We sell farm equipment through a dealer catalogue, mainly to spraying contractors and larger farms.
Customers ask for a crop-spraying drone that one person can carry on a pickup, fill, fly and wash down.

1. Volume is 3,000 a year. We aim to build it for 3,200 euros, battery and electronics included.
2. It carries 20 L (20 kg) of crop liquid. Ready to fly without liquid, battery included, it weighs no more than 26.5 kg.
3. It flies on our existing 14-cell battery: 51.8 V, 22 Ah, 186 mm wide, 232 long and 108 high, 7.5 kg. The operator changes it without tools.
4. Hovering with a full tank takes no more than 5.8 kW. One charge must spray one full tank.
5. Full thrust is at least twice the loaded weight. If one motor stops, it must still land upright.
6. It sprays at least 2 L/min through standard flat-fan tips, which must not drip after shut-off.
7. In flight it stays within a circle of 3.0 m, propellers included. It stands no higher than 750 mm.
8. It folds by hand, without tools, into a square of 1.4 m. Folded parts must stay put on a rough road.
9. The tank is filled from above with the battery in place, through a strained opening at least 75 mm wide.
10. On the ground, with a full tank, it can lean 30 degrees in any direction before it tips. It survives a level touchdown at twice its loaded weight.
11. It works in rain, sun, spray mist, pesticide and liquid fertiliser. Electronics must be protected from all of these.

# The design

## Fifty kilograms in the air

The brief allows 26.5 kg empty. My parts add up to about 30.0 kg, so I size everything for 50 kg with liquid. Full thrust must exceed 100 kg; I aim for 22 kg, or 216 N, from each of six rotors. That 216 N at the end of an arm is the main structural load. The other one is touchdown at twice the weight: 50 × 9.81 × 2 / 4 = 245 N on each leg.

## Why six rotors

Inside a 3.0 m circle, with 64 mm between tips, four rotors would sweep 4.6 m², six 4.3 m² and eight 3.9 m². Four lose because one stopped motor drops the aircraft. Eight lose because they add two arms, motors and controllers and sweep less air.

With six, the rotor opposite the dead one is shut down and the other four carry 12.5 kg each. The motors stand 927 mm from the middle, and so 927 mm apart. Propellers of 863 mm leave 64 mm between tips and sweep 2,717 mm in all.

## Tank, battery and hub in one stack

The tank hangs low between the legs, the battery lies on it and the hub is on top. A battery on top of the canopy would reach 660 + 108 = 768 mm, over the limit. Here the pack slides in from the tail, 82 mm below the hub, under two hook-and-loop straps. The filler stands ahead of it with free space above.

The tank is blow-moulded polyethylene with a 2.8 mm wall, which suits the chemicals and the volume. Threaded necks and 23 insert bosses are spin-welded on; the bosses sit in dimples, so no insert pierces the wall.

## A hub that is also the electronics bay

Carbon plates with machined clamps would be stiff, but they cost machine time on every unit and leave the electronics open to spray. I mould the hub in glass-filled nylon with 3 mm outer walls. That serves the cost aim, and with a canopy, gasket and grommets it becomes the shut bay.

At the hub's mouth the arm's moment is 216 N × 745 mm = 161 N m. Upper and lower saddles take turns along 97 mm of tube, so both mould halves can form them without long cores. At four of the central well's six corners, straight struts 4.4 mm thick at the root join neighbouring saddles; at nose and tail, ribs back the well's wall.

The inner arm is an eight-sided aluminium extrusion, 39.7 mm across flats, which can't turn in its seats. Taken as a round tube with a 1.5 mm wall it has 1,657 mm³ of section, so 161 N m gives 97 MPa. Four inner lands hold the screw threads.

## Arms that fold sideways

Folded downward, the motors would hang 576 − 499 − 51 = 26 mm above the ground, in stubble and mud. So the hinges are vertical, and lift bends across the hinge instead of opening it. Each arm swings 111 degrees and ends beside its neighbour's root, where a clip holds the tube.

The joint carries 216 N × 499 mm = 108 N m at the hinge and 114 N m at the nearest screws of its inner half. An over-centre latch is quicker, but wear would show as play. I use a half-round tongue and a matching shell, drawn on to the tube by a screwed sleeve with a 1:16 cone. Its 3 mm of spare travel takes up 3/16 = 0.19 mm on the diameter. The price is six turns by hand on each arm.

The outer arm is carbon tube, 40 × 37 mm. Where it leaves the fold it sees 216 × 421 = 91 N m, or 54 MPa.

## Motor, propeller and air

In hover each rotor lifts 8.3 kg. I estimate 2,430 rpm and 3.4 N m, against a motor rated at 4.8 N m. Full thrust needs about 9 N m at 3,950 rpm, against 9.7 N m peak. At 100 rpm/V the pack gives 5,180 rpm unloaded, so direct drive works without a reducer.

The shaft runs in two sealed 12 × 28 × 8 mm bearings, preloaded by a wave spring. Two die-cast aluminium halves clamp the arm: the upper one carries the motor, the lower one its controller. Twelve vanes in the bell draw air in past the controller and up through the stator.

Blades are moulded in glass-filled nylon and swing on hardened 12 mm sleeves. At 4,000 rpm each pulls with about 2.6 kN. The root has 152 mm² beside its hole, so 17 MPa, but 55 at the hole's edge and 42 in the flapping shank. Fatigue and creep there must be worked out before release.

## Spray line

A separate boom would add mass and another thing to fold. Four nozzles hang under the motors of arms 1 to 4, each on an aluminium rod in a soft silicone root that gives way when it strikes the crop. Size 015 tips pass about 0.59 L/min each at 3 bar, 2.4 L/min together; the pump is rated at 8 L/min. A diaphragm valve at each tip shuts below 0.7 bar against dripping. Hoses step down from 12 to 8 to 6 mm.

## Legs and stance

Legs and skids are 20 × 1.5 mm aluminium tube, sawn and drilled. The legs lean out 20.5 degrees, which puts the skids 613 mm apart. At touchdown 245 N acts 172 mm outside the socket's mouth: 42 N m on 375 mm³ gives 112 MPa.

## Wiring

Power leads and a signal lead run inside each arm, with slack for the 45 mm that folding takes. The pack must supply about 120 A in hover and 500 A for ten seconds at full thrust, through an anti-spark plug rated for both. I assume 25C, or 550 A, which the buyer has yet to confirm. Each motor has its own plug on a power board in the hub's well.

## Assembly and service

The hub gets its board and leg sockets first, then the landing gear, then the arms. Each drive unit is built and closed on the bench and slid on to its tube, drawing its leads through the arm. The plumbed tank goes in from below on four bolts. Electronics, canopy, propellers and battery follow. A blade comes off after the two bolts of its top bar.

## Check against the brief

The change required under 2 isn't in the model yet: it still has the heavier drive units and arms.

1. Cost: not costed; every part has to be priced before release. Moulded hub and folds, die-cast motor housings and hand-worked locks serve it.
2. Payload of 20 kg: the tank is sized for it; volume to be tested. Empty mass: missed, about 30.0 kg against 26.5. Before release the 3.5 kg must come out, first of the drive units and arms, since twice the weight asks only 100 / 6 = 16.7 kg from each rotor, not 22. Lighter motors have to be chosen and the parts added up again, and four of them must still bring it down.
3. Battery: met, 186 × 232 mm in a bay 242 mm wide with stops 233 mm apart, with straps and a hand plug.
4. Hover power: missed, about 120 A × 51.8 V = 6.2 kW. At the specified mass it would be about 5.6 kW, so the cut under 2 cures this only if the lighter motors waste no more than another 0.2 kW and a measured hover bears out the estimate. One tank per charge: to be tested. Spraying takes 20 / 2.36 = 8.5 minutes, and 80 % of the pack gives 8.8 minutes at full weight, with little left for transit; size 02 tips would cut the spraying to 6.3 minutes.
5. Thrust: 132 / 50 = 2.6 times the weight by estimate, to be tested. Landing on four rotors: to be tested. They need about 5.1 N m, above the continuous rating, and heading control is largely lost. How long the windings stand that heat needs a sum first.
6. Flow: met on tip and pump ratings, 2.4 L/min against 2. Drip: to be tested.
7. Circle: met, 2,717 mm of 3,000. Height: met, 660 mm of 750.
8. Folded size: met, about 1,240 mm of 1,400. No tools: met, sleeves, clips and blades move by hand. The clips' hold on the road: to be tested. Blades and rotors on the road: missed, since only friction holds the blades and nothing locks the rotors; they need a strap, which isn't in the model yet. Blades must fold first, and the arms go in together, not one by one.
9. Filling: from above with the battery in place, met. Width: met, about 86 mm clear at the strainer's rim and 76 mm across the windows under its gauze. The basket is nearly straight, since one that narrowed to 68 mm at the gauze would leave 62 mm across its windows and miss by 13 mm.
10. Lean: met, atan(306.5 / 390) = 38 degrees against 30, with the centre of mass estimated 390 mm up. Touchdown: to be tested, above all the 3 mm hub floor under the leg bolts, whose bending I must calculate first and which may have to be thicker. A landing on one skid tip would bend the skid; the buyer must say whether that calls for a stronger tube.
11. Weather: missed so far, and to be tested once all is sealed. The bay is gasketed and the controllers are potted, but the motors are open to their cooling air and the folds have no seals. Coated windings and sealed phase plugs and folds have still to be drawn.

design.py (build123d, millimetres) builds the pieces and their assembly, and ends with product, the parts list, where each made piece names the folder of its shop programs. Its other words: bodies: what moves as one, the first standing still; joins: how the copies of a body hold; joints: a tree, each at 0 in the pose drawn; stops: copies that meet at the end of a range; cables: drawn only; order: each copy with the way it comes from, and how far; show: about six seconds of the product at work; yearly: how many are made in a year; spec: the ratings, loads, sizes and flows of such a product; drives: what moves each axis; tools: tool points with their payload; balances: it walks, flies, swims or balances. Part 1 of 4:

FILE: design.py
"""Six-rotor crop sprayer with a 20 L tank: nose toward +y, arm 1 along +x, arms numbered anticlockwise."""

import functools
import math

from build123d import *


# Layout. Heights in hub, arms and drive units count from the arm axis.
ARMS = range(6)
SPRAY_ARMS = range(4)
ARM_Z = 576
MOTOR_R = 927
TUBE_D = 40  # standard arm tube
TUBE_WALL = 1.5
DRAFT = 0.6  # degrees, on deep walls and cores
LEAN = math.tan(math.radians(DRAFT))
LEAD_IN = 0.7  # chamfer at the mouth of a seat

# Hub
HUB_FACE, HUB_FLAT, HUB_WAIST, HUB_CORNER = 186, 43, (148, 84), 6
HUB_TOP, HUB_KNEE, HUB_BOTTOM, HUB_CHAMFER, HUB_WALL = 39, -28, -52, 12, 3
HUB_FLOOR = HUB_BOTTOM + HUB_WALL
RIB_TOP, RIB_ROOT, WELL, WELL_WALL = 27, 3.2, 80, 3.8
STRUT_R, STRUT_L, STRUT_ROOT = 95.3, 62, 4.4  # the well's side walls run straight from saddle to saddle, as struts against the arms' lift
SADDLES = (85, 100, 131, 151, 182)
SADDLE_PLAY, TUNNEL_PLUG_H, SEAL_HOLE = 0.1, 10, 46
ARM_BOLTS, ARM_BOLT_SEAT = (117, 160), 24  # short screws into the tube's top land leave its bore clear for the motor's plug
CANOPY_SCREW_R, CANOPY_SEAT = 174, 41
PLATE_POST_R, PLATE_POST_ARMS, PLATE_SEAT = 107, (1, 2, 4, 5), 31
SIDE_RIBS = [((72, 68), (138, 68)), ((110, 22), (110, 68)), ((138, 22), (138, 68)), ((88, 106), (138, 106))]
END_RIBS = [((0, 94), (0, 122)), ((-45, 122), (45, 122)), ((-22, 142), (22, 142)), ((22, 154), (62, 154)), ((-62, 154), (-22, 154)), ((22, 122), (22, 186)),
            ((-22, 122), (-22, 186))]
FINS, FIN_PITCH = 9, 11
GROMMET_AT, GROMMET_HOLE, GROMMET_PITCH_R, GROMMET_LEADS = (0, 67), 20, 4.5, (2, 2, 3, 3, 3.5)
MAIN_LEADS, MAIN_LEAD_D, MAIN_LEAD_HOLE = ((-10, -68), (10, -68)), 9, 14
LENS_BOTTOM, LENS_LOW, LENS_HIGH = 2, 8.5, 15
CAMERA_SCREWS, CAMERA_Z, CAMERA_LEAD, CAMERA_FLANGE = (-42, 42), 12, -5, 3
HUB_END = HUB_FACE * math.sin(math.radians(60)) + HUB_FLAT / 2  # the nose and tail walls

# Canopy; heights count from its seat
CANOPY_SKIRT = 11
CANOPY_WALL = 2.2
RIDGE = [(58, -182), (81, 20), (66, 178)]
RIDGE_TOP, RIDGE_CROWN, RIDGE_Y = 43, 540, 10
REAR_CHEEK = [(60, -166), (84, -138), (113, -42), (137, -27), (143, 58), (60, 36)]
FRONT_CHEEK = [(60, 14), (143, 30), (143, 62), (133, 102), (112, 126), (56, 162)]
CHEEK_TOP, CHEEK_CROWN, CHEEK_Y = 35, 560, 12
FLANK = 25  # degrees
CREST_R, VALLEY_R, RIM_R = 7, 2, 3
GASKET_W, GASKET_T = 7, 3.2  # soft closed-cell EPDM sponge, 35 kPa at 25 %, which six screws squeeze all round

# Electronics
BOARD_Z, BOARD_T, SOCKET_R = -35, 2, 44
XT60_PITCH = 7.2  # pins of the standard XT60 socket
BOARD_OUTLINE = [(24, -60), (62, -36), (62, 36), (30, 55)]
BOARD_HOLES = [(x, y) for x in (-52, 52) for y in (-30, 30)]
MAIN_PADS, MAIN_PAD_HOLE = [(x, -51) for x, _ in MAIN_LEADS], 9
TERMINAL_D, TERMINAL_H, LUG_T = 12, 10, 2
PUMP_OUTLET, MODULE_OUTLET = (0, 22), (0, -22)
PLATE_T, PLATE_SLOT_Y = 1.5, 58
PLATE_OUTLINE = [(40, -136), (40, -112), (72, -96), (72, 96), (42, 112), (42, 140)]
DECK = PLATE_SEAT + PLATE_T

# Arms; x counts from the hub's centre
INNER_TUBE = (SADDLES[0], 406)
OCTAGON_R = 6
INNER_FLATS = TUBE_D - 0.3  # across flats: the widest extrusion of a lot still goes into hub and fold
LAND_T, LAND_W = 3.5, 6  # four lands inside the inner tube take the screws' threads
COLLAR_D, COLLAR_L, COLLAR_RIBS, SEAL_D = 58, 21, 36, 51
HINGE_X, HINGE_Y, FOLD_ANGLE = 428, 24, 111
BAND_X, BAND_W, HOSE_D, HOSE_DROP = (303, 678), 6, 8, 34
ARM_LEADS, BUNG_T = ((4, 0, 4.5), (-4, 0, 4.5), (0, 7, 3)), 5  # y, z and size of plus, minus and signal lead
CARBON_TUBE = (444, 874)
RIVET_SEAT, RIVET_HOLE, RIVET_HEAD = 22.8, 4.1, 8.4  # 4 mm blind rivets clock the carbon tube at both ends

# Fold; x counts from the hinge
SOCKET_END, FOLD_FACE = -74, 12
SOCKET_LAND = 8  # the inner tube slides between eight lands that have no draft, and the screws draw them on to it
SHELL_END, RING_END, EYE_END = 52, 66, 78  # the tongue's 40 mm carry half of the arm's 115 N m, hinge and faces the rest
EYE_FLOOR, EYE_SEAT, EYE_RIVETS, EYE_NECK = CARBON_TUBE[0] - HINGE_X, TUBE_D + 0.1, (26, 40), 9
FOLD_SCREWS = (-58, -30)
FORK_GAP, FORK_H, FORK_R, EYE_R = 13.2, 25, 12, 9
EYE_GROOVE_X, EYE_GROOVE_Y, EYE_GROOVE_R = FOLD_FACE - 0.2, HINGE_Y - 2.4, 2  # rounds the eye's root, where its shoulder meets the shell
EYE_CORES = ((5.2, 16.2), (10, 13.2), (9.6, 17.6), (8, 24.2), (7.8, 29))  # clear of that root
BUSH_SEAT = 9.93  # for a 10 mm bush, which the fork's cheeks also shut in
LOCK_D, LOCK_PITCH, LOCK_TURNS, LOCK_RELIEF = 48, 2, 20, 3  # thread M48 x 2
LOCK_TAPER, LOCK_RESERVE, LOCK_BITE = 1 / 16, 3, 0.04  # the sleeve's cone wedges tongue and shell on to the tube, and has travel left for wear
SLEEVE_D, SLEEVE_L, SLEEVE_RIBS, SLEEVE_X = 58, 69, 36, FOLD_FACE + LOCK_RESERVE
SLEEVE_SKIRT, SLEEVE_THREAD = SHELL_END + 1 - SLEEVE_X, RING_END - 1 - SLEEVE_X
SLEEVE_MOUTH, SLEEVE_RELIEF_END = 1.5, RING_END + LOCK_RESERVE - SLEEVE_X  # chamfer and relief clear the tongue's fillet and the eye's thread over that travel
TONGUE_STEP = SHELL_END - LOCK_RESERVE  # the tongue's tip is stepped down, so that the sleeve's thread runs over it
CLIP_AT, CLIP_ANGLE, CLIP_T, CLIP_H, CLIP_REACH, CLIP_MOUTH = (4, -42), 141, 12, 24, 70, 38.2
WAVE_GAP, WAVE_FREE = 0.7, 1  # a wave washer, sunk in the lug's top, presses with 24 N
CLIP_LUG = FORK_GAP - 0.1

# Drive unit; the arm comes in from -x
HOUSING_R, NECK_W, NECK_END, TUBE_STOP = 51, 26, -112, CARBON_TUBE[1] - MOTOR_R
FLANGE_H, CUP_TOP, PAN_KNEE, PAN_BOTTOM, PAN_WALL, CLAMP_GAP = 9, 38.5, -13, -24, 2.5, 0.8
TUBE_SEAT = TUBE_D - 0.06  # the split clamp has its whole gap to close on the 40 mm arm tube
NECK_WINDOWS, NECK_RIVET = (-76, -96), -86
CLAMP_SCREWS = [(x, y) for x in (-100, -88) for y in (-29, 29)]
PAN_SCREWS = [(x, y) for x in (-26, 26) for y in (-26, 26)]
NOZZLE_SCREWS, NOZZLE_PAD = ((0, -17), (0, 17)), -27
LAMP_X = -36
# cooling air comes in by the pan's vents, rises through floor and stator, and is thrown out under the bell's rim
PAN_VENT_D, PAN_VENT_R, PAN_VENT_ANGLES = 8, 37, [a + b for a in (-90, 0, 90) for b in (-17, 0, 17)]
FLOOR_WINDOW, VANES, VANE_FOOT = (25, 40, 8), 12, (7, 3.5)
POST_D, POST_FOOT, POST_TOP, POST_SHOULDER = 36, 5, 38, 13
BEARING_D, BEARING_BORE, BEARING_W = 28, 12, 8  # 6001-2RS C3
BEARING_SEAT, SHAFT_D = BEARING_D + 0.02, BEARING_BORE + 0.01  # the outer rings slide into H7 seats, the inner ones are tight on m5
PRELOAD_H = 1.4  # a wave spring under the upper outer ring preloads both bearings with 40 N
SEAT_FLOORS = (POST_FOOT + BEARING_W, POST_TOP - BEARING_W - PRELOAD_H)
BELL_BORE = SHAFT_D - 0.03  # carries no torque; the shaft's head takes the thrust
SHIM_T = 0.3  # chosen from 0.1 to 0.5 to fill the room over the circlip
CIRCLIP_GROOVE = (11.5, 1.1)  # DIN 471 12 x 1
STATOR_D, STATOR_H, SLOTS, POLES = 83, 21, 36, 42
SPIGOT_D, BELL_RIM, BELL_TOP = 88, 41.5, 49
SHAFT_END, SHAFT_HEAD = 1, (15, 2)
PROP_SCREWS, PROP_EAR = [(x, y) for x in (-12, 12) for y in (-12.5, 12.5)], 54
BLADE_PIVOT, BLADE_PAD, PAD_R, ROOT_R, SHANK_T, WASHER_T, BLADE_FOLD = 46, 60.5, 13, 16, 6.4, 1, 95
ROOT_BOSS, ROOT_T = 19, 10  # round the blade's pivot hole
# each blade swings on a hardened sleeve that its bolt clamps between hub and top bar; a disc spring sets the friction
PIVOT_D, PIVOT_BORE, PIVOT_L, PIVOT_PLAY = 12, 6.1, 16, 0.1  # sleeve DIN 179 A 6.1 x 16
BLADE_SHIM_T, DISC_D, DISC_T, DISC_FITTED = 0.5, 25, 0.7, 1  # disc spring DIN 2093 C 25, 1.6 high when free: 570 N, 0.7 N m on the blade
BLADE_Z = BLADE_PAD + WASHER_T + ROOT_T / 2
BAR_Z, BAR_T, BAR_W, BAR_R, BAR_SLOT = BLADE_PAD + ROOT_T + 2 * WASHER_T + BLADE_SHIM_T + DISC_FITTED, 4, 16, PAD_R, (21, 16, 4)
PIVOT_FLOOR, PIVOT_SEAT = BAR_Z - PIVOT_L, PIVOT_D + 0.05
PROP_PITCH, BLADE_CAMBER = 279, 0.06  # 34 x 11 inch
# radius, leading edge, trailing edge, thickness
BLADE_ROWS = [(59, 14.5, 14.5, 6), (68, 14.5, 16, 6.1), (78, 15.5, 22, 6.2), (90, 17, 32, 6.2), (110, 18.5, 41, 5.8), (135, 18.5, 44.5, 5.2), (165, 17.5, 44, 4.8),
              (200, 16, 41.5, 4.4), (250, 13.5, 37, 3.8), (300, 11, 32.5, 3.3), (350, 9, 27.5, 2.8), (395, 7, 23, 2.3), (434, 5, 19, 1.8)]
BLADE_TIP, TIP_ROUND, BLADE_EDGE, BLADE_SECTIONS = 431.5, 7, 0.9, 26

# Nozzle rod
ROOT_END, ROD_D, ROD_SPAN, ROD_INLET = -92, 16, (-60, -236), -102
ROOT_FLANGE, LIMITER = 4, (3.5, 0.8)  # the screws clamp through flanged sleeves
REDUCER_AT, REDUCER_SLOPE, REDUCER_L = (-49, -61), 42, 36
VALVE_Z, CAP_SPAN, TIP_Z = -252, (-276, -297), -305

# Landing gear; places on a leg count from the skid's axis
SKID_X, SKID_L, CUSHION_D, CUSHION_BORE, CUSHION_L = 306.5, 650, 40, 18.5, 215
LEG_Y, LEG_TILT, LEG_D, LEG_FOOT, LEG_HEAD = 68, 20.5, 20, 18, 9
SKID_Z = CUSHION_D / 2
LEG_TOP = (ARM_Z + HUB_BOTTOM - SKID_Z) / math.cos(math.radians(LEG_TILT))
LEG_TOP_X = SKID_X - LEG_TOP * math.sin(math.radians(LEG_TILT))
CLAMP_D, SLIT, LUG_X, LUG_H = 27, 2.5, 17.5, 7
LEG_BOLTS, LEG_PLATE, LEG_SOCKET_L = [(x, y) for x in (-22, 6) for y in (-19, 19)], 4.5, 48
SOCKET_LUG, TEE_LUG, TEE_H, TEE_L = -40, 42, 50, 36
SOCKET_BOLT, CROSS_SEAT = -26, 14.2  # M3 cross bolts pin the tubes in sockets, clamps and tees
TIE_AT, TIE_W, LEAD_ANGLES = 390, 3.6, (54, 44, 67)  # leads down a leg, in degrees round it from the inside
TANK_CLAMP_AT, TANK_CLAMP_L, TANK_CLAMP_LUGS = 274, 36, (-9, 9)
HOLDER_AT, HOLDER_L, MAIN_SOCKET_X, MAIN_PLUG, MAIN_PINS = 445, 44, -31, (20, 42), 7

# Tank: a faceted core, rounded all over by TANK_ROUND
TANK_WALL, TANK_ROUND, TANK_SEAM, TANK_TOP, TANK_BOTTOM = 2.8, 12, 252, 345, 152
TANK_RIM_R = (1.5, 1.2)  # at the recesses' rims, outside and inside
TANK_WAIST = [(112, -214, TANK_SEAM), (191, -150, TANK_SEAM), (191, 110, TANK_SEAM), (54, 336, 322)]
TANK_ABOVE = [(0, -190, 313), (106, -190, 313), (161, 0, 333), (161, 120, 333), (0, 334, 333)]
TANK_BELOW = [(0, -142, 164), (72, -142, 164), (80, 0, 164), (80, 88, 164), (0, 98, 164)]
BAY, BAY_FLOOR, CHANNEL_W, CHANNEL_FLOOR = (121, -140, 142), 328, 86, 319
TANK_BOLT_X, TANK_WEB, POCKET_X, POCKET_W = 181, 3.6, 163, 46
TANK_LIMITER_D, CLAMP_INSERT_D = 9, 8  # the tank bolts clamp steel sleeves against flanged inserts
# conical bosses with blind inserts are spin-welded into blown dimples: like mould-in inserts they leave the wall whole
DIMPLE_D, DIMPLE_DEEP, DIMPLE_LEAN, DIMPLE_R, NUT_D, NUT_THREAD = 15, 7.5, 0.4, 3.5, 7, 7
KEEL = (20, -78, -30, 160)  # recess in the underside: half width, from, to, floor
FILLER_Y, FILLER_D, FILLER_PITCH, FILLER_H = 274, 100, 3, 26
OUTLET_Y, OUTLET_D, OUTLET_PITCH, OUTLET_H = 72, 36, 2, 20
G14_D, G14_PITCH = 13.16, 1.337  # pipe thread G1/4
NECK_FLANGE, NECK_WALL, CAP_GASKET, CAP_RELIEF = 3, 5, 2, 6
STRAINER_RIM, STRAINER_LEDGE = 1.5, (1.6, 1.8)  # sunk in the neck, so that the gasket seals on the neck's own rim
TAIL_NUTS = [(x, z) for x in (-43, 43) for z in (258, 303)]
TRAY_NUTS = [(x, y) for x in (-103, 103) for y in (-100, 105)]
TOP_NUTS = [(s * x, y) for s in (1, -1) for x, y in ((143, -53), (143, 53), (48, 166))]
LATCH_Y, TRAY_Z, TRAY_T = -160, BAY_FLOOR + 4, 2  # the straps pass under the tray
TRAY_OUTLINE = [(22, -203), (50, -132), (112, -130), (112, 130)]
TRAY_STOP_H, TRAY_BEND_R, TRAY_RELIEF, TRAY_LIP, TRAY_TABS = 14, 2, 3, 56, (60, 86)  # a lip ahead of the pack and two tabs behind it
BATTERY, BATTERY_Y, STRAP_Y, STRAP_W, STRAP_T = (186, 232, 108), 4, (-50, 60), 25, 2
PUMP_Y, PUMP_Z = -60, 120
PUMP_NUTS = [(x, y) for x in (-30, 30) for y in (-138, -92)]
RADAR_Y = 2
RADAR_NUTS = ((-36, RADAR_Y), (36, RADAR_Y))
PIPE_X, PORT_Z, METER_Y, TEE_Y = 72, 132, 4, 38
METER_NUT, TEE_NUT, NUT_FLANGE = (PIPE_X - 22, METER_Y + 16), (-PIPE_X, TEE_Y + 16), 1

CUT = Mode.SUBTRACT
ALONG_X, ALONG_Y, DOWN = Rot(0, 90, 0), Rot(-90, 0, 0), Rot(180, 0, 0)
SIDE = Plane.XZ.location  # a sketch of x and z, drawn out along y
HERE = Location()


def turn(point, angle):
    c, s = math.cos(math.radians(angle)), math.sin(math.radians(angle))
    return point[0] * c - point[1] * s, point[0] * s + point[1] * c


def both_sides(half):
    """A whole outline from its right half."""
    return [*half, *[(-x, y) for x, y in reversed(half) if x]]


def set_in(points, by):
    """An anticlockwise outline with each side moved inward."""
    out = []
    for a, b, c in zip(points[-1:] + points[:-1], points, points[1:] + points[:1]):
        m, n = (Vector(p[1] - q[1], q[0] - p[0]).normalized() for p, q in ((a, b), (b, c)))
        corner = Vector(b) + (m + n) * (by / (1 + m.dot(n)))
        out.append((corner.X, corner.Y))
    return out


def outline(points, radius=0):
    with BuildSketch() as sketch:
        Polygon(*points, align=None)
        if radius:
            fillet(sketch.vertices(), radius)
    return sketch.sketch


def rectangle(x0, x1, y0, y1, radius=0):
    return outline([(x0, y0), (x1, y0), (x1, y1), (x0, y1)], radius)


def disc(d, at=(0, 0)):
    with BuildSketch() as sketch:
        with Locations(at):
            Circle(d / 2)
    return sketch.sketch


def octagon(across, radius):
    with BuildSketch() as sketch:
        RegularPolygon(across / 2, 8, major_radius=False, rotation=22.5)
        fillet(sketch.vertices(), radius)
    return sketch.sketch


def pad(sketch, z0, z1, draft=0, on=HERE, mode=Mode.ADD):
    """Extrudes a sketch from z0 to z1, narrowing by the draft on the way."""
    solid = extrude(sketch, abs(z1 - z0), taper=draft, mode=Mode.PRIVATE)
    add(on * Pos(0, 0, z0) * (solid if z1 > z0 else solid.mirror(Plane.XY)), mode=mode)


def parted(sketch, half, draft=DRAFT, on=HERE, mode=Mode.ADD):
    """Extrudes a sketch both ways from a parting plane, with draft."""
    upper = extrude(sketch, half, mode=Mode.PRIVATE).solid()
    upper = upper.draft(upper.faces() - upper.faces().filter_by(Plane.XY), Plane.XY, draft)
    add(on * (upper + upper.mirror(Plane.XY)), mode=mode)


def turned(profile, on=HERE, mode=Mode.ADD, arc=360):
    """Revolves a profile of (radius, z)."""
    add(on * revolve(SIDE * outline(profile), Axis.Z, arc, mode=Mode.PRIVATE), mode=mode)


def rod(d, z0, z1, d1=None, on=HERE, mode=Mode.ADD):
    turned([(0, z0), (d / 2, z0), ((d1 or d) / 2, z1), (0, z1)], on, mode)


def bore(d, z0, z1, d1=None, on=HERE):
    rod(d, z0, z1, d1, on, CUT)


def ring(inside, outside, z0, z1, on=HERE, mode=Mode.ADD):
    turned([(inside / 2, z0), (outside / 2, z0), (outside / 2, z1), (inside / 2, z1)], on, mode)


def drilled(d, z0, z1, on=HERE):
    """A hole from z0 to z1 that ends in the drill's point."""
    turned([(0, z0), (d / 2, z0), (d / 2, z1), (0, z1 + math.copysign(0.3 * d, z1 - z0))], on, CUT)


def hexagon_key(across, z0, z1, mode):
    with BuildSketch() as key:
        RegularPolygon(across / 2, 6, major_radius=False)
    pad(key.sketch, z0, z1, mode=mode)


def creases(solid):
    """The edges at which two faces meet at an angle."""
    faces = {}
    for face in solid.faces():
        for edge in face.edges():
            faces.setdefault(edge, []).append(face)
    return ShapeList(edge for edge, pair in faces.items() if len(pair) == 2 and pair[0].normal_at(edge @ 0.5).get_angle(pair[1].normal_at(edge @ 0.5)) > 3)


def bends(corners, d):
    """A run through some corners, bent at three diameters: its ends and the ends of its bends, each as (corner, point, heading)."""
    points = [Vector(p) for p in corners]
    runs = [b - a for a, b in zip(points, points[1:])]
    room = [run.length * (0.95 if i in (0, len(runs) - 1) else 0.48) for i, run in enumerate(runs)]
    ways = [run.normalized() for run in runs]
    marks = [(0, points[0], ways[0])]
    for i in range(1, len(runs)):
        cut = min(room[i - 1], room[i], max(2 * d, 3.2 * d * math.tan(math.radians(ways[i - 1].get_angle(ways[i]) / 2))))
        marks += [(i, points[i] - ways[i - 1] * cut, ways[i - 1]), (i, points[i] + ways[i] * cut, ways[i])]
    return [*marks, (len(runs), points[-1], ways[-1])]


def grip_ribs(count, radius, z0, z1, height=1, width=2.4):
    """Ribs round a cap or sleeve, which thin out toward z1 for draft."""
    with PolarLocations(0, count):
        pad(rectangle(radius - 1.6, radius + height, -width / 2, width / 2), z0, z1, DRAFT)


# ---------------------------------------------------------------- hub and canopy

def hub_outline(inset=0.0):
    quarter = [(HUB_FACE, HUB_FLAT), HUB_WAIST, turn((HUB_FACE, -HUB_FLAT), 60), turn((HUB_FACE, HUB_FLAT), 60)]
    return set_in(both_sides([(x, -y) for x, y in reversed(quarter)] + quarter), inset)


def hub_loft(levels):
    """A solid through the hub's outline, set in by so much at each height."""
    with BuildPart() as body:
        loft([Pos(0, 0, z) * outline(hub_outline(inset), HUB_CORNER) for z, inset in levels], ruled=True)
    return body.part


@functools.cache
def hub_body(wall=0.0):
    """The hub's outside, or what lies a wall's thickness inside it."""
    knee = (HUB_TOP - HUB_KNEE) * LEAN + wall
    return hub_loft([(HUB_BOTTOM + wall, knee + HUB_CHAMFER - 0.4 * wall), (HUB_KNEE + wall / 4, knee), (HUB_TOP + wall, wall * (1 - LEAN))])


def tunnel_core(section, x0, x1, opens):
    """A room across an arm's tunnel between x0 and x1, which widens toward its open side (1: above)."""
    lean = opens * 70 * LEAN
    with BuildPart() as core:
        pad(outline(both_sides(section)), x0 - 2, x1 + 2, on=Plane.YZ.location)
        pad(outline([(x0 + lean, -70), (x1 - lean, -70), (x1 + lean, 70), (x0 - lean, 70)]), -30, 30, on=SIDE, mode=Mode.INTERSECT)
    return core.part


def bed_section(opens, grown=0.0):
    """Half of a saddle's section, which is open above (1) or below (-1)."""
    half = (TUBE_D + SADDLE_PLAY) / 2 + grown
    flat = half * math.tan(math.radians(22.5))
    return [(flat, -opens * half), (half, -opens * flat), (half + 70 * LEAN, opens * 60)]


@functools.cache
def tunnel_rooms(opens):
    """What is hollow in an arm's tunnel, open above (1) or below (-1): the tube's beds with their lead-ins, and the pockets behind the saddles."""
    half = (TUBE_D + SADDLE_PLAY) / 2
    pocket = [(9.6, opens * (half + RIB_ROOT)), (half + 0.25, opens * 12.6), (half + 0.25 + 50 * LEAN, opens * 60)]
    a, b, c, d, e = SADDLES
    if opens > 0:
        beds = [(a - 0.25, b), (c, d)]
        others = [(bed_section(1, -1.2), WELL - 4, a + 1), (pocket, b + RIB_ROOT, c - RIB_ROOT), (pocket, d + RIB_ROOT, e + 1 - RIB_ROOT)]
    else:
        beds = [(b, c), (d, e)]
        others = [(pocket, a, b - RIB_ROOT), (pocket, c + RIB_ROOT, d - RIB_ROOT)]
    rooms = [tunnel_core(*span, opens) for span in [(bed_section(opens), *bed) for bed in beds] + others]
    flat = bed_section(opens)[0][0]
    for start, mouth in beds:
        ramp = [(mouth + ahead, y, -opens * (z + sunk)) for ahead, sunk in ((-4, -0.5), (1, LEAD_IN + 0.3)) for y, z in both_sides([(flat, half), (half - 1, flat + 1)])]
        rooms.append(ConvexPolyhedron(ramp, mode=Mode.PRIVATE) & tunnel_core(bed_section(opens, 2), start, mouth, opens))
    return rooms


def lens_notch(gap=0.0):
    return outline(both_sides([(LENS_LOW - gap, LENS_BOTTOM + gap), (LENS_HIGH - gap, HUB_TOP + 1)]))


@functools.cache
def hub_inside():
    """Well, arm tunnels and ribs."""
    with BuildPart() as inside:
        with PolarLocations(0, 6):
            pad(rectangle(WELL - 2, HUB_FACE + 2, -24.1, 24.1), HUB_FLOOR - 1, RIB_TOP, DRAFT)
            pad(rectangle(CANOPY_SCREW_R, HUB_FACE + 2, -1.6, 1.6), RIB_TOP - 1, HUB_TOP - 1, DRAFT)
        ribs = [[(sx * x, sy * y) for x, y in rib] for rib in SIDE_RIBS for sx in (1, -1) for sy in (1, -1)]
        ribs += [[(x, sy * y) for x, y in rib] for rib in END_RIBS for sy in (1, -1)]
        add([extrude(Pos(0, 0, HUB_FLOOR - 1) * rectangle(min(a[0], b[0]) - RIB_ROOT / 2, max(a[0], b[0]) + RIB_ROOT / 2, min(a[1], b[1]) - RIB_ROOT / 2,
                                                          max(a[1], b[1]) + RIB_ROOT / 2),
                     RIB_TOP - HUB_FLOOR + 1, taper=DRAFT, mode=Mode.PRIVATE) for a, b in ribs])
        with Locations(*[(x, HUB_END - 4) for x in CAMERA_SCREWS]):
            pad(rectangle(-5, 5, -2.1, 6), HUB_FLOOR - 1, CAMERA_Z + 5, DRAFT)
        hexagon = lambda across: outline([turn((across / math.cos(math.radians(30)), 0), 30 + 60 * k) for k in ARMS])
        gable = [turn((WELL + WELL_WALL, 0), 60), (0, (WELL + WELL_WALL) / math.cos(math.radians(30)))]
        pad(outline(both_sides([(x, -y) for x, y in reversed(gable)] + gable)), HUB_FLOOR - 1, RIB_TOP, DRAFT)
        with Locations(*[Rot(0, 0, a) for a in (30, 150, 210, 330)]):
            pad(rectangle(STRUT_R - STRUT_ROOT / 2, STRUT_R + STRUT_ROOT / 2, -STRUT_L / 2, STRUT_L / 2), HUB_FLOOR - 1, RIB_TOP, DRAFT)
        pad(hexagon(WELL + 0.8), RIB_TOP + 1, HUB_FLOOR - 2, DRAFT, mode=CUT)
        add(hub_body(HUB_WALL / 2), mode=Mode.INTERSECT)
    return inside.part


@functools.cache
def hub_moulding():
    with BuildPart() as hub:
        add(hub_body())
        add(hub_body(HUB_WALL), mode=CUT)
        add(hub_inside())
        with PolarLocations(0, 6):
            add(tunnel_rooms(1) + tunnel_rooms(-1), mode=CUT)
        with PolarLocations(0, 6):
            with Locations(*[(x, 0) for x in ARM_BOLTS]):
                rod(9, 22, ARM_BOLT_SEAT, 8.8)
            with Locations((CANOPY_SCREW_R, 0)):
                rod(8.4, 22, CANOPY_SEAT, 7.8)
                pad(rectangle(0, 5.5, -1.5, 1.5), 22, HUB_TOP - 1, DRAFT)
        posts = [turn((PLATE_POST_R, 0), 60 * k) for k in PLATE_POST_ARMS]
        with Locations(*posts):
            rod(8.6, 22, PLATE_SEAT, 8.2)
            bore(4, 23.5, PLATE_SEAT)
        with PolarLocations(CANOPY_SCREW_R, 6):
            bore(4, 23.3, CANOPY_SEAT)
        with PolarLocations(0, 6):
            with Locations(*[(x, 0) for x in ARM_BOLTS]):
                bore(4.4, 19, ARM_BOLT_SEAT)
        with Locations(*BOARD_HOLES):
            rod(8.4, HUB_FLOOR - 1, BOARD_Z, 7.8)
            bore(4, HUB_FLOOR, BOARD_Z)
        bore(GROMMET_HOLE, HUB_BOTTOM, HUB_FLOOR, on=Pos(GROMMET_AT))
        with Locations(*MAIN_LEADS):
            bore(MAIN_LEAD_HOLE, HUB_BOTTOM, HUB_FLOOR)
        with Locations(*[(s * (LEG_TOP_X + x), side * LEG_Y + y) for x, y in LEG_BOLTS for s in (1, -1) for side in (1, -1)]):
            bore(4.4, HUB_BOTTOM, HUB_FLOOR)
        # fins on the chamfer, at nose and tail
        knee, foot = HUB_END - 0.9, HUB_END - HUB_CHAMFER
        fin = [(s * w, y, z) for s in (1, -1) for w, y, z in ((2.2, knee, HUB_KNEE + 1), (2.2, knee - 1.5, HUB_KNEE + 1), (1.9, foot - 2, HUB_BOTTOM + 1),
                                                              (1.9, foot + 3.5, HUB_BOTTOM + 1), (2.1, knee - 0.6, HUB_KNEE - 7))]
        with PolarLocations(0, 2):
            with GridLocations(FIN_PITCH, 0, FINS, 1):
                ConvexPolyhedron(fin)
        pad(lens_notch(), HUB_END - 5, HUB_END + 2, on=SIDE, mode=CUT)
    return hub.part


SEAL_FLOOR = SADDLES[-1] - 0.4


def make_hub():
    with BuildPart() as hub:
        add(hub_moulding())
        with PolarLocations(0, 6):
            drilled(SEAL_HOLE, HUB_FACE + 1, SEAL_FLOOR, on=ALONG_X)  # the drill's point leads the tube in
        with Locations(*[(x, 0, CAMERA_Z) for x in CAMERA_SCREWS]):
            bore(4, HUB_END - 10, HUB_END + 1, on=ALONG_Y)
        bore(8, HUB_END - 5, HUB_END + 1, on=Pos(0, 0, CAMERA_Z - CAMERA_LEAD) * ALONG_Y)
    return hub.part


def make_tunnel_plug():
    """A rubber cup that shuts the window under an upper saddle; its rim lies against the tube"""
    x, y = (SADDLES[2] - SADDLES[1]) / 2 + 0.8, TUBE_D / 2 + 0.8
    with BuildPart() as plug:
        pad(rectangle(-x, x, -y, y, 0.5), -TUNNEL_PLUG_H, 0, DRAFT)
        pad(rectangle(2.5 - x, x - 2.5, 2.5 - y, y - 2.5, 1), 0, 2 - TUNNEL_PLUG_H, 2, mode=CUT)
    return plug.part


def crowned(plan, top, crown, y, wall):
    """A bulge of the canopy: leaning flanks under a spherical crown."""
    sunk = wall / math.sin(math.radians(FLANK))
    with BuildPart() as bulge:
        pad(plan, -sunk, top + 2, FLANK)
        with Locations((0, y, top - crown)):
            Sphere(crown - wall, rotation=(0, 90, 0), mode=Mode.INTERSECT)
        split(bisect_by=Plane.XY.offset(0.5 - wall), keep=Keep.TOP)
        fillet(creases(bulge.part).filter_by(lambda edge: edge.center().Z > 1), CREST_R - wall)
    return bulge.part


@functools.cache
def canopy_body(wall=0.0):
    """The canopy's outside, or the room a wall's thickness inside it."""
    with BuildSketch() as ridge:
        with BuildLine():
            right, left = ThreePointArc(*RIDGE), ThreePointArc(*[(-x, y) for x, y in RIDGE])
            Line(right @ 0, left @ 0)
            Line(right @ 1, left @ 1)
        make_face()
    with BuildPart() as body:
        add(hub_loft([(-CANOPY_SKIRT - wall, -5.5 + 0.8 * wall), (CANOPY_WALL - wall, -2.3 + 0.8 * wall)]))
        fillet(body.edges().group_by(Axis.Z)[-1], RIM_R - wall)
        add(crowned(ridge.sketch, RIDGE_TOP, RIDGE_CROWN, RIDGE_Y, wall))
        for plan, lift in ((REAR_CHEEK, 0), (FRONT_CHEEK, 1.5)):
            add(crowned(outline(both_sides(plan)), CHEEK_TOP + lift, CHEEK_CROWN, CHEEK_Y, wall))
        if not wall:
            fillet(creases(body.part).filter_by(lambda edge: edge.center().Z > CANOPY_WALL - 0.1), VALLEY_R)
    return body.part


def make_canopy():
    with BuildPart() as canopy:
        add(canopy_body())
        add(canopy_body(CANOPY_WALL), mode=CUT)
        with PolarLocations(CANOPY_SCREW_R, 6):
            bore(3.4, -1, CANOPY_WALL + 1)
    return canopy.part


GASKET_OUTSIDE, GASKET_INSIDE = hub_outline(0.4), hub_outline(0.4 + GASKET_W)


def make_canopy_gasket():
    with BuildPart() as gasket:
        pad(outline(GASKET_OUTSIDE, HUB_CORNER), 0, GASKET_T)
        pad(outline(GASKET_INSIDE, HUB_CORNER), 0, GASKET_T, mode=CUT)
    return gasket.part


def make_tail_lens():
    """Its face fills the notch in the tail wall; the flange is bonded inside. z points aft."""
    with BuildPart() as lens:
        pad(lens_notch(0.1), 0, HUB_WALL)
        pad(lens_notch(-3), -1.5, 0)
        pad(rectangle(-30, 30, HUB_TOP - 0.4, HUB_TOP + 5), -2, 4, mode=CUT)
    return lens.part


def make_electronics_plate():
    with BuildPart() as plate:
        with BuildSketch():
            add(outline(both_sides(PLATE_OUTLINE), 6))
            with Locations((0, PLATE_SLOT_Y), (0, -PLATE_SLOT_Y)):
                SlotOverall(44, 22, mode=CUT)
            with Locations(*[turn((PLATE_POST_R, 0), 60 * k) for k in PLATE_POST_ARMS]):
                Circle(1.7, mode=CUT)
        extrude(amount=PLATE_T)
    return plate.part


BOARD_SOCKETS = [Rot(0, 0, 60 * k) * Pos(SOCKET_R, 0) for k in ARMS] + [Pos(p) * Rot(0, 0, math.copysign(90, p[1])) for p in (PUMP_OUTLET, MODULE_OUTLET)]


def make_power_board():
    with BuildPart() as board:
        pad(outline(both_sides(BOARD_OUTLINE)), 0, BOARD_T)
        with Locations(*BOARD_HOLES):
            bore(3.2, 0, BOARD_T)
        with Locations(*MAIN_PADS):
            bore(MAIN_PAD_HOLE, 0, BOARD_T)
        with Locations(*[place * Pos(0, s * XT60_PITCH / 2) for place in BOARD_SOCKETS for s in (1, -1)]):
            bore(4.5, 0, BOARD_T)
    return board.part


# ---------------------------------------------------------------- arms and folds

def inner_tube_bore(grown=0.0):
    wall, land, half = INNER_FLATS / 2 - TUBE_WALL + grown, INNER_FLATS / 2 - LAND_T + grown, LAND_W / 2 - grown
    with BuildSketch() as room:
        add(octagon(2 * wall, OCTAGON_R - TUBE_WALL + grown))
        with PolarLocations(0, 4):
            add(outline([(land, half), (land, -half), (wall + 1, -half - 2), (wall + 1, half + 2)]), mode=CUT)
    return room.sketch


def make_inner_tube():
    """Eight-sided extrusion along x, from its end in the hub."""
    length = INNER_TUBE[1] - INNER_TUBE[0]
    with BuildPart() as tube:
        pad(octagon(INNER_FLATS, OCTAGON_R), 0, length, on=ALONG_X)
        pad(inner_tube_bore(), 0, length, on=ALONG_X, mode=CUT)
        with Locations(*[(x - INNER_TUBE[0], 0) for x in ARM_BOLTS]):
            bore(4, 0, 25)  # M4
        with Locations(*[Pos(HINGE_X + x - INNER_TUBE[0], 0) * Rot(a, 0, 0) for x in FOLD_SCREWS for a in (0, 90)]):
            bore(3, -25, 25)  # M3
    return tube.part


def make_tube_bung():
    """Shuts the inner tube round its three leads, on to which it goes by a knife cut"""
    with BuildPart() as bung:
        with BuildSketch():
            add(inner_tube_bore(0.3))
            for y, z, d in ARM_LEADS:
                add(disc(d, (-z, y)), mode=CUT)
        extrude(amount=BUNG_T)
    return bung.part


def make_root_collar():
    with BuildPart() as collar:
        turned([(SEAL_D / 2 + 0.2, 0), (COLLAR_D / 2 - 0.8, 0), (COLLAR_D / 2 - 1.1, COLLAR_L - 1.5), (COLLAR_D / 2 - 2.6, COLLAR_L), (21.8, COLLAR_L),
                (21.8, COLLAR_L - 2.5), (SEAL_D / 2, COLLAR_L - 2.5)])
        grip_ribs(COLLAR_RIBS, COLLAR_D / 2 - 0.8, 0, COLLAR_L - 3, 0.8)
    return collar.part


def make_root_seal():
    """Squeezed between collar and tube; its nose is squeezed in the hub's wall"""
    nose = SEAL_FLOOR + 0.3 - HUB_FACE
    with BuildPart() as seal:
        rod(SEAL_D + 2, 0, COLLAR_L - 2.5, SEAL_D + 1.6)
        turned([(0, nose), (SEAL_HOLE / 2 - 0.3, nose), (SEAL_HOLE / 2 + 0.4, nose + 1), (SEAL_HOLE / 2 + 0.4, 0), (0, 0)])
        pad(octagon(TUBE_D - 1, OCTAGON_R), COLLAR_L - 2.5, nose, mode=CUT)
    return seal.part


def hose_band(seat, outside):
    with BuildPart() as band:
        with BuildSketch():
            add(outside)
            with Locations((HOSE_DROP, 0)):
                Circle(HOSE_D / 2 + 2.2)
            with Locations((HOSE_DROP - 8, 0)):
                Rectangle(12, 4)
            add(seat, mode=CUT)
            with Locations((HOSE_DROP, 0)):
                Circle(HOSE_D / 2 + 0.2, mode=CUT)
        extrude(amount=BAND_W)
    return band.part


def make_inner_hose_band():
    return hose_band(octagon(0.95 * TUBE_D, OCTAGON_R), octagon(TUBE_D + 3.6, OCTAGON_R + 2))


def make_outer_hose_band():
    return hose_band(disc(0.95 * TUBE_D), disc(TUBE_D + 3.6))


def about_hinge(u, v, angle=0):
    x, y = turn((u, v), angle)
    return x, HINGE_Y + y


def about_clip(u, v, angle=0):
    x, y = turn((u, v), angle)
    return CLIP_AT[0] + x, CLIP_AT[1] + y


def lock_cone(x):
    """The radius of tongue and shell."""
    return (LOCK_D + 0.4 + (SHELL_END - x) * LOCK_TAPER) / 2


@functools.cache
def fold_root_rooms():
    """The tube's socket, and the cradle with the fork's gap."""
    stop, r = INNER_TUBE[1] - HINGE_X, TUBE_D / 2
    with BuildPart() as socket:
        pad(octagon(TUBE_D + 0.3 + 2 * LEAN * (stop - SOCKET_END + 1), OCTAGON_R + 0.5), SOCKET_END - 1, stop, DRAFT, on=ALONG_X)
        with Locations(*[ALONG_X * Rot(0, 0, 45 * k) for k in range(8)]):
            land = [(r, stop + 1), (r, SOCKET_END + 3), (r + 1, SOCKET_END - 0.5), (r + 2, SOCKET_END - 0.5), (r + 2, stop + 1)]
            pad(outline(land), -SOCKET_LAND / 2, SOCKET_LAND / 2, on=SIDE, mode=CUT)
    with BuildPart() as cradle:
        wide = lambda x: r + 0.4 + (x - FOLD_FACE) * LEAN
        turned([(0, stop), (17.5, stop), (17.5, stop + 3), (wide(stop + 3), stop + 3), (wide(SHELL_END + 1), SHELL_END + 1), (0, SHELL_END + 1)], ALONG_X)
        # the carbon tube lies on four lands that have no draft
        with Locations(*[ALONG_X * Rot(0, 0, a) for a in range(-168, -35, 44)]):
            turned([(r - 1, stop + 2), (r + 2, stop + 2), (r + 2, SHELL_END + 2), (r, SHELL_END + 2), (r, EYE_FLOOR - 1)], mode=CUT, arc=24)
        # the gap's floor is the stop of the folded arm
        floor = [about_hinge(u, EYE_R, FOLD_ANGLE) for u in (-12, 26)]
        plan = [(floor[0][0], 2), (FOLD_FACE + 1, 2 - 18 * LEAN), (FOLD_FACE + 1, floor[1][1]), floor[1], floor[0]]
        ConvexPolyhedron([(x, y, s * (FORK_GAP + x * LEAN)) for x, y in plan for s in (1, -1)])
    return socket.part, cradle.part


TONGUE_EDGE = [(FOLD_FACE, -0.3), (SHELL_END + 1, -0.3 - (SHELL_END + 1 - FOLD_FACE) * LEAN), (SHELL_END + 1, 48), (FOLD_FACE, 48)]


@functools.cache
def fold_root_moulding():
    with BuildSketch() as block:
        Polygon((-24, 18), (-8, -27), (FOLD_FACE, -27), (FOLD_FACE, HINGE_Y + FORK_R), (-17, HINGE_Y + FORK_R), align=None)
        fillet(block.vertices().group_by(Axis.Y)[-1].sort_by(Axis.X)[-1], FORK_R)
    with BuildSketch() as lug:
        # one face stops the stowed clip, the tab stops it swung out
        tab = [about_clip(u, v, CLIP_ANGLE) for u, v in ((-11, -CLIP_T / 2), (-3.6, -4.8))]
        with BuildLine():
            Polyline(tab[1], about_clip(-6, -CLIP_T / 2, CLIP_ANGLE), tab[0], (tab[0][0] + 1.5, tab[0][1] + 3), (FOLD_FACE - 0.5, -33), (FOLD_FACE - 0.5, -18),
                     (-8, -18), about_clip(-12, CLIP_T / 2), about_clip(-6.8, CLIP_T / 2), about_clip(-6.8, 3.5), about_clip(-CLIP_T / 2, 0))
            ThreePointArc(about_clip(-CLIP_T / 2, 0), about_clip(0, -CLIP_T / 2), tab[1])
        make_face()
    with BuildPart() as pockets:  # their floors follow the cradle
        for z in (1, -1):
            pad(outline([(-5, -33.6), (-0.5, -37), (9.2, -36), (9.2, -8), (-11.5, -8), (-5, -26)], 1), z * (FORK_H + 1), z * 1.5, 1)
            pad(outline([(-21, 18.5), (-19.4, 14.5), (-12.6, 14.5), (-12.6, 19), (-15, 29), (-17.4, 29)]), z * (FORK_H + 1), z * 1.5, DRAFT)
        rod(TUBE_D + 7.2, -30, FOLD_FACE, on=ALONG_X, mode=CUT)
    with BuildSketch() as tongue:
        foot, tip = lock_cone(FOLD_FACE), LOCK_D / 2 - 1.5
        Polygon((0, FOLD_FACE - 3), (foot - 1, FOLD_FACE - 3), (foot + 1.8, FOLD_FACE - 1.5), (foot + 1.8, FOLD_FACE), (foot, FOLD_FACE),
                (lock_cone(TONGUE_STEP), TONGUE_STEP), (tip, TONGUE_STEP + 1), (tip, SHELL_END), (0, SHELL_END), align=None)
        fillet(tongue.vertices().sort_by_distance((foot, FOLD_FACE, 0))[0], 1.5)
    with BuildPart() as root:
        pad(octagon(TUBE_D + 7, OCTAGON_R + 3.5), SOCKET_END - 1, 8, on=ALONG_X)
        parted(rectangle(SOCKET_END, FOLD_FACE, -23.6, 23.6), 30, mode=Mode.INTERSECT)
        parted(block.sketch, FORK_H)
        parted(lug.sketch, CLIP_LUG)
        for z in (1, -1):
            for plan in ([(-20.4, 19.5), (-18, 13), (-1.4, 13), (-1.4, 17.6), (-6.6, 20.5), (-6.6, 27.5), (-1.4, 31), (-1.4, 33.4), (-14, 33.4)],
                         [(1.4, 13), (9.4, 13), (9.4, 25.5), (5.5, 31.5), (1.4, 33.2), (1.4, 31), (6.4, 27), (6.4, 20.5), (1.4, 17.6)]):
                pad(outline(plan), z * (FORK_H + 1), z * (FORK_GAP + 4.6), 1, mode=CUT)
            pad(outline([(-16, 7), (9.4, 7), (9.4, 14), (-18.4, 14)]), z * (FORK_H + 1), z * (FORK_H - 2.8), 1, mode=CUT)
            bore(2.7, z * 1.5, z * FORK_GAP, 3, on=Pos(10.8, -40.4))
            with Locations((sum(FOLD_SCREWS) / 2, 0)):
                rod(12, z * 22, z * 24.6, 11.5)
        add(pockets.part, mode=CUT)
        # the tongue that the sleeve draws over, on the side away from the hinge
        add(ALONG_X * revolve(SIDE * tongue.sketch, Axis.Z, mode=Mode.PRIVATE))
        pad(outline(TONGUE_EDGE), -30, 30, mode=CUT)
        bore(9.4, FORK_GAP - WAVE_GAP, FORK_GAP, on=Pos(CLIP_AT))
        add(fold_root_rooms(), mode=CUT)
        for z in (1, -1):
            bore(5.2, z * (FORK_GAP - 1), z * (FORK_H + 1), 5.5, on=Pos(0, HINGE_Y))
            bore(3.2, 0, z * FORK_GAP, 3.5, on=Pos(CLIP_AT))
    return root.part


def make_fold_root():
    with BuildPart() as root:
        add(fold_root_moulding())
        bore(6.1, -FORK_H, FORK_H, on=Pos(0, HINGE_Y))
        bore(4.1, -FORK_H, FORK_H, on=Pos(CLIP_AT))
        with Locations(*[Pos(x, 0) * Rot(a, 0, 0) for x in FOLD_SCREWS for a in (0, 90)]):
            bore(3.2, -25, 25)
    return root.part


@functools.cache
def fold_eye_rooms():
    """The tube's seat, with draft and stock for boring, and the pockets for the rivets."""
    mouth = EYE_SEAT / 2 - 0.1
    with BuildPart() as seat:
        turned([(0, FOLD_FACE), (15, FOLD_FACE), (15.1, EYE_FLOOR), (mouth - (EYE_END + 1 - EYE_FLOOR) * LEAN, EYE_FLOOR), (mouth, EYE_END + 1), (0, EYE_END + 1)],
               ALONG_X)
    with BuildPart() as pockets:
        with Locations(*[Pos(x, 0) * ALONG_Y for x in EYE_RIVETS]):
            rod(RIVET_HEAD + 0.4, RIVET_SEAT, 28, RIVET_HEAD + 0.6)
    return seat.part, pockets.part


@functools.cache
def fold_eye_moulding():
    with BuildSketch() as eye:
        Polygon((0, HINGE_Y + EYE_R), (FOLD_FACE, HINGE_Y + EYE_R), (FOLD_FACE, HINGE_Y - 2.2), (EYE_FLOOR - 0.1, HINGE_Y - 2.2), (EYE_FLOOR - 0.1, EYE_NECK + 0.1),
                (FOLD_FACE, EYE_NECK), (-3, HINGE_Y - 7.8), align=None)
        with Locations((0, HINGE_Y)):
            Circle(EYE_R - 0.4)
        add(rectangle(FOLD_FACE - 1, EYE_GROOVE_X + EYE_GROOVE_R, HINGE_Y - 3, HINGE_Y))
    with BuildSketch() as groove:
        with Locations((EYE_GROOVE_X + EYE_GROOVE_R, EYE_GROOVE_Y + EYE_R)):
            SlotOverall(2 * EYE_R, 2 * EYE_GROOVE_R, rotation=90)
    # the shell's long edges butt on the tongue's, so that the tongue can't slide round the tube under the arm's moment
    seam = [(x, TONGUE_EDGE[0][1] - (x - FOLD_FACE + TUBE_D / 2) * LEAN) for x in (FOLD_FACE, SHELL_END + 0.6)]
    with BuildPart() as half:
        r, relief, collar_r = LOCK_D / 2, SHELL_END - LOCK_RELIEF, TUBE_D / 2 + 1.8
        turned([(0, FOLD_FACE - 1), (lock_cone(FOLD_FACE - 1), FOLD_FACE - 1), (lock_cone(relief - 0.5), relief - 0.5), (r - 1.5, relief), (r - 1.5, SHELL_END + 0.5),
                (r, SHELL_END + 1), (r, RING_END - 1.5), (collar_r, RING_END), (collar_r - 0.1, EYE_END), (0, EYE_END)], ALONG_X)
        parted(outline([*seam, (SHELL_END + 0.6, -30), (EYE_END + 2, -30), (EYE_END + 2, 30), (FOLD_FACE, 30)]), 30,
               mode=Mode.INTERSECT)
        add(fold_eye_rooms(), mode=CUT)
        parted(eye.sketch, FORK_GAP - 0.2)
        parted(groove.sketch, 18, -DRAFT, mode=CUT)
        for z in (1, -1):
            bore(9.4, 0, z * FORK_GAP, 9.7, on=Pos(0, HINGE_Y))
            with Locations(*EYE_CORES):
                bore(2.6, z, z * 18, 3.1)
    return half.part


def make_fold_eye():
    r = EYE_SEAT / 2
    with BuildPart() as half:
        add(fold_eye_moulding())
        turned([(0, EYE_FLOOR), (r, EYE_FLOOR), (r, EYE_END - 0.5), (r + 0.5, EYE_END), (0, EYE_END)], ALONG_X, CUT)
        bore(BUSH_SEAT, -FORK_GAP, FORK_GAP, on=Pos(0, HINGE_Y))
        with Locations(*[(x, 0) for x in EYE_RIVETS]):
            bore(RIVET_HOLE, 0, RIVET_SEAT + 1, on=ALONG_Y)
    return half.part


def make_carbon_tube():
    """Along x, at its place in the arm. It comes cut to length, with its three rivet holes drilled in one jig."""
    with BuildPart() as tube:
        ring(TUBE_D - 2 * TUBE_WALL, TUBE_D, *CARBON_TUBE, on=ALONG_X)
        with Locations(*[Pos(HINGE_X + x, 0) * ALONG_Y for x in EYE_RIVETS], Pos(MOTOR_R + NECK_RIVET, 0)):
            bore(RIVET_HOLE, 0, TUBE_D)
    return tube.part


def clip_pin(side):
    with BuildPart() as pin:
        rod(3.3, side * (FORK_GAP - 1), side * (CLIP_H + 1), 3.6)
    return pin.part

@functools.cache
def lock_sleeve_moulding():
    body, core = SLEEVE_D / 2 - 0.8, LOCK_D / 2 - 1.2
    with BuildPart() as sleeve:
        turned([(lock_cone(SLEEVE_X) - 0.5, 0), (body, 0), (body - 0.55, 49), (25.8, 57), (25.6, SLEEVE_L - 1), (24.6, SLEEVE_L), (21.2, SLEEVE_L),
                (21.2, SLEEVE_L - 2.5), (core - 0.4, SLEEVE_L - 2.5), (core, SLEEVE_SKIRT), (lock_cone(SHELL_END) - 0.5, SLEEVE_SKIRT - 1.5)])
        grip_ribs(SLEEVE_RIBS, body, 0, 45, 0.9, 2.8)
    return sleeve.part


def skirt_radius(z):
    return lock_cone(SLEEVE_X + z) - LOCK_BITE / 2


def make_lock_sleeve():
    with BuildPart() as sleeve:
        add(lock_sleeve_moulding())
        r, mouth = LOCK_D / 2, skirt_radius(SLEEVE_MOUTH)
        turned([(0, 0), (mouth + SLEEVE_MOUTH, 0), (mouth, SLEEVE_MOUTH), (skirt_radius(SLEEVE_SKIRT), SLEEVE_SKIRT), (r, SLEEVE_SKIRT), (r, SLEEVE_THREAD),
                (r + 0.3, SLEEVE_THREAD), (r + 0.3, SLEEVE_RELIEF_END), (0, SLEEVE_RELIEF_END)], mode=CUT)
    return sleeve.part


@functools.cache
def arm_clip_moulding():
    """Pivot along z; the C reaches toward -x."""
    mouth, centre = CLIP_MOUTH / 2, -CLIP_REACH
    with BuildSketch() as side:
        half = [(7, CLIP_H), (-15, CLIP_H), (-33, 15.5), (-45, 16.5), (-56, 23), (centre - 7, 25.8), (centre - 17, 25.5), (centre - 18.5, 23), (centre - 9, mouth),
                (centre, mouth)]
        Polygon(*half, *[(x, -z) for x, z in reversed(half)], align=None)
        fillet(side.vertices().filter_by(lambda v: -60 < v.X < -10), 14)
        with Locations((centre, 0)):
            Circle(TUBE_D / 2, mode=CUT)
        with Locations((0, 0)):
            Rectangle(16, 2 * FORK_GAP, mode=CUT)
    with BuildSketch() as plan:
        add(rectangle(-100, 0, -CLIP_T / 2, CLIP_T / 2))
        Circle(CLIP_T / 2)
    cells = [(x, z) for x in (-16, -24) for z in (-12.75, -4.25, 4.25, 12.75)] + [(x, z) for x in (-32, -40.5) for z in (-8.5, 0, 8.5)] + [(-8, -18.6), (-8, 18.6)]
    with BuildPart() as clip:
        parted(side.sketch, CLIP_T / 2, on=SIDE)
        pad(plan.sketch, -30, 30, mode=Mode.INTERSECT)
        for face in (1, -1):
            with Locations(*[(x, 0, z) for x, z in cells]):
                pad(rectangle(-3.3, 3.3, -3.3, 3.3, 0.8), face * CLIP_T / 2, face * 1.4, 1, on=SIDE, mode=CUT)
            with Locations(*[Pos(centre, 0) * Rot(0, a, 0) for a in range(-95, 96, 19)]):
                pad(rectangle(21.5, 23.7, -2.9, 2.9, 0.5), face * CLIP_T / 2, face * 2, 1, on=SIDE, mode=CUT)
            with Locations(*[(x, 0, s * z) for x, z in ((-16, 19.2), (-44, 14.2), (centre - 10.5, 23.1)) for s in (1, -1)]):
                pad(rectangle(-3, 3, -1.1, 1.1, 0.5), face * CLIP_T / 2, face * 2, 1, on=SIDE, mode=CUT)
            add(clip_pin(face), mode=CUT)
            lead_in = [(CLIP_T / 2 - 2.5, 0), (CLIP_T / 2 - 2.5, FORK_GAP), (CLIP_T / 2 + 0.5, FORK_GAP + 1), (CLIP_T / 2 + 0.5, 0)]
            pad(outline([(y, face * z) for y, z in lead_in]), -7.5, 7.5, on=Plane.YZ.location, mode=CUT)
    return clip.part


def make_arm_clip():
    with BuildPart() as clip:
        add(arm_clip_moulding())
        bore(4.1, -30, 30)
    return clip.part


# ---------------------------------------------------------------- drive units

def housing_plan(inset=0.0, end=NECK_END):
    """The motor's circle, flowing into the neck."""
    with BuildSketch() as plan:
        Circle(HOUSING_R - inset)
        add(rectangle(end, 0, inset - NECK_W, NECK_W - inset))
        fillet(plan.vertices().filter_by(lambda v: -HOUSING_R < v.X < 0), 40 + inset)
    return plan.sketch


def half_tube(d, x0, x1, side):
    """Half of a tube along x, above (1) or below (-1) the parting, with draft on its ends."""
    with BuildPart() as half:
        rod(d, x0 - 1, x1 + 1, on=ALONG_X)
        pad(rectangle(x0, x1, -d, d), 0, side * d, 2, mode=Mode.INTERSECT)
    return half.part


def clamp_lugs(side):
    with BuildSketch() as lugs:
        with Locations(*CLAMP_SCREWS):
            Circle(5.2)
        add(rectangle(CLAMP_SCREWS[0][0], CLAMP_SCREWS[-1][0], -32, 32))
        add(rectangle(CLAMP_SCREWS[0][0] - 5, CLAMP_SCREWS[-1][0] + 5, -28, 28))
    pad(lugs.sketch, 0, side * (FLANGE_H + 0.5), 2)


@functools.cache
def motor_housing_casting():
    with BuildPart() as housing:
        pad(housing_plan(), 0, FLANGE_H, 2)
        clamp_lugs(1)
        add(half_tube(TUBE_D + 6, NECK_END + 0.5, -40, 1))
        rod(100.6, FLANGE_H - 1, CUP_TOP, 99.4)
        bore(94.2, FLANGE_H, CUP_TOP, 95.6)
        add(half_tube(TUBE_SEAT, NECK_END - 3, TUBE_STOP + 0.8, 1), mode=CUT)
        with BuildSketch() as recess:
            Circle(HOUSING_R - 4)
            add(rectangle(TUBE_STOP - 3, 0, -17, 17))
        pad(recess.sketch, 0, FLANGE_H - 3, 3, mode=CUT)
        with Locations(*PAN_SCREWS):
            rod(8, FLANGE_H - 2, 0, 7.4)
        turned([(0, POST_FOOT), (19.5, POST_FOOT), (19.7, FLANGE_H - 2), (20.1, FLANGE_H), (19.9, POST_SHOULDER), (POST_D / 2 + 0.9, POST_SHOULDER),
                (POST_D / 2 + 0.3, POST_TOP - 1), (POST_D / 2 - LEAD_IN, POST_TOP), (0, POST_TOP)])
        seat, middle = BEARING_D / 2, (POST_FOOT + POST_TOP) / 2
        lower, upper = SEAT_FLOORS
        turned([(0, POST_FOOT), (seat + LEAD_IN, POST_FOOT), (seat - 0.2, POST_FOOT + 0.9), (seat - 0.45, lower), (12.4, lower), (12, middle), (12.3, upper),
                (seat - 0.45, upper), (seat - 0.2, POST_TOP - 0.9), (seat + LEAD_IN, POST_TOP), (0, POST_TOP)], mode=CUT)
        with PolarLocations(0, 4):
            inner, outer, half = FLOOR_WINDOW
            pad(rectangle(inner, outer, -half, half, 4), FLANGE_H + 0.5, FLANGE_H - 4, 3, mode=CUT)
        with Locations(*[(x, 0) for x in NECK_WINDOWS]):
            pad(rectangle(-5, 5, -9, 9, 3), 26, 16, 3, mode=CUT)
        pad(rectangle(NECK_RIVET - 6, NECK_RIVET + 6, -6, 6), RIVET_SEAT, 26, mode=CUT)
        pad(rectangle(NECK_END - 5, TUBE_STOP, -40, 40), 0, CLAMP_GAP, mode=CUT)
    return housing.part


def make_motor_housing():
    with BuildPart() as housing:
        add(motor_housing_casting())
        ring(POST_D, POST_D + 10, POST_SHOULDER, POST_TOP, mode=CUT)
        bore(BEARING_SEAT, POST_FOOT, SEAT_FLOORS[0])
        bore(BEARING_SEAT, SEAT_FLOORS[1], POST_TOP)
        bore(RIVET_HOLE, 0, RIVET_SEAT + 1, on=Pos(NECK_RIVET, 0))
        with Locations(*CLAMP_SCREWS):
            bore(4.5, 0, FLANGE_H + 1)
        with Locations(*PAN_SCREWS):
            bore(3, 0, FLANGE_H)  # M3
    return housing.part


PAN_VENTS = [turn((PAN_VENT_R, 0), angle) for angle in PAN_VENT_ANGLES]


@functools.cache
def controller_pan_casting():
    floor = PAN_BOTTOM + PAN_WALL
    with BuildPart() as pan:
        pad(housing_plan(), 0, -FLANGE_H, 2)
        clamp_lugs(-1)
        add(half_tube(TUBE_D + 6, NECK_END + 0.5, -35, -1))
        turned([(0, -1), (HOUSING_R - 0.3, -1), (HOUSING_R - 0.7, PAN_KNEE), (HOUSING_R - 7, PAN_BOTTOM), (0, PAN_BOTTOM)])
        pad(rectangle(-13, 13, -23, 23, 10), PAN_BOTTOM + 1, NOZZLE_PAD, 3)
        turned([(0, 0), (HOUSING_R - 3, 0), (HOUSING_R - 3.5, PAN_KNEE + 0.7), (HOUSING_R - 8.7, floor), (0, floor)], mode=CUT)
        add(half_tube(TUBE_SEAT, NECK_END - 3, -36, -1), mode=CUT)
        with Locations(*PAN_SCREWS):
            rod(8.2, floor - 1, 0, 7.2)
            bore(3.9, PAN_BOTTOM, 0, 3.3)
        bore(6, PAN_BOTTOM, floor + 2, 6.3, on=Pos(LAMP_X, 0))
        with Locations(*PAN_VENTS):
            bore(PAN_VENT_D, PAN_BOTTOM, floor + 2, PAN_VENT_D + 0.5)
    return pan.part


def make_controller_pan():
    with BuildPart() as pan:
        add(controller_pan_casting())
        with Locations(*CLAMP_SCREWS):
            bore(4, -FLANGE_H - 1, 0)  # M4
        with Locations(*NOZZLE_SCREWS):
            bore(3, NOZZLE_PAD, PAN_BOTTOM + PAN_WALL)  # M3
    return pan.part


@functools.cache
def bell_casting():
    """The magnet ring sits on the feet of the vanes, and the air leaves between them."""
    width, deep = VANE_FOOT
    with BuildPart() as bell:
        turned([(5.6, POST_TOP - 0.4), (8, POST_TOP - 0.4), (8.1, POST_TOP + 0.8), (10.5, POST_TOP + 0.8), (10.8, BELL_TOP - 3), (24, BELL_TOP - 3),
                (41, BELL_RIM + 1.4), (48, BELL_RIM), (50, BELL_RIM), (49.9, BELL_RIM + 2.8), (48.5, BELL_RIM + 3.9), (24, BELL_TOP), (5.3, BELL_TOP)])
        with Locations(*PROP_SCREWS):
            rod(7.4, BELL_TOP - 2, POST_TOP + 1.5, 6.8)
        with PolarLocations(0, VANES):
            pad(rectangle(25.5, 42.5, -1.1, 1.1), BELL_RIM + 4.5, POST_TOP + 1.5, 2)
            pad(rectangle(41, SPIGOT_D / 2 + 0.6, -width / 2, width / 2), BELL_RIM + 2, CUP_TOP - deep, 2)
            pad(rectangle(42, SPIGOT_D / 2 + 2.2, 0.5 - width / 2, width / 2 - 0.5), BELL_RIM + 2, CUP_TOP - 0.4, 2)
    return bell.part


def make_bell():
    with BuildPart() as bell:
        add(bell_casting())
        r, end = SPIGOT_D / 2, CUP_TOP - VANE_FOOT[1]
        turned([(r - 0.5, end), (r, end + 0.5), (r, CUP_TOP), (55, CUP_TOP), (55, end)], mode=CUT)
        bore(20, POST_TOP - 1, POST_TOP)
        bore(BELL_BORE, POST_TOP, BELL_TOP)
        with Locations(*PROP_SCREWS):
            bore(3, POST_TOP, BELL_TOP)  # M3
    return bell.part
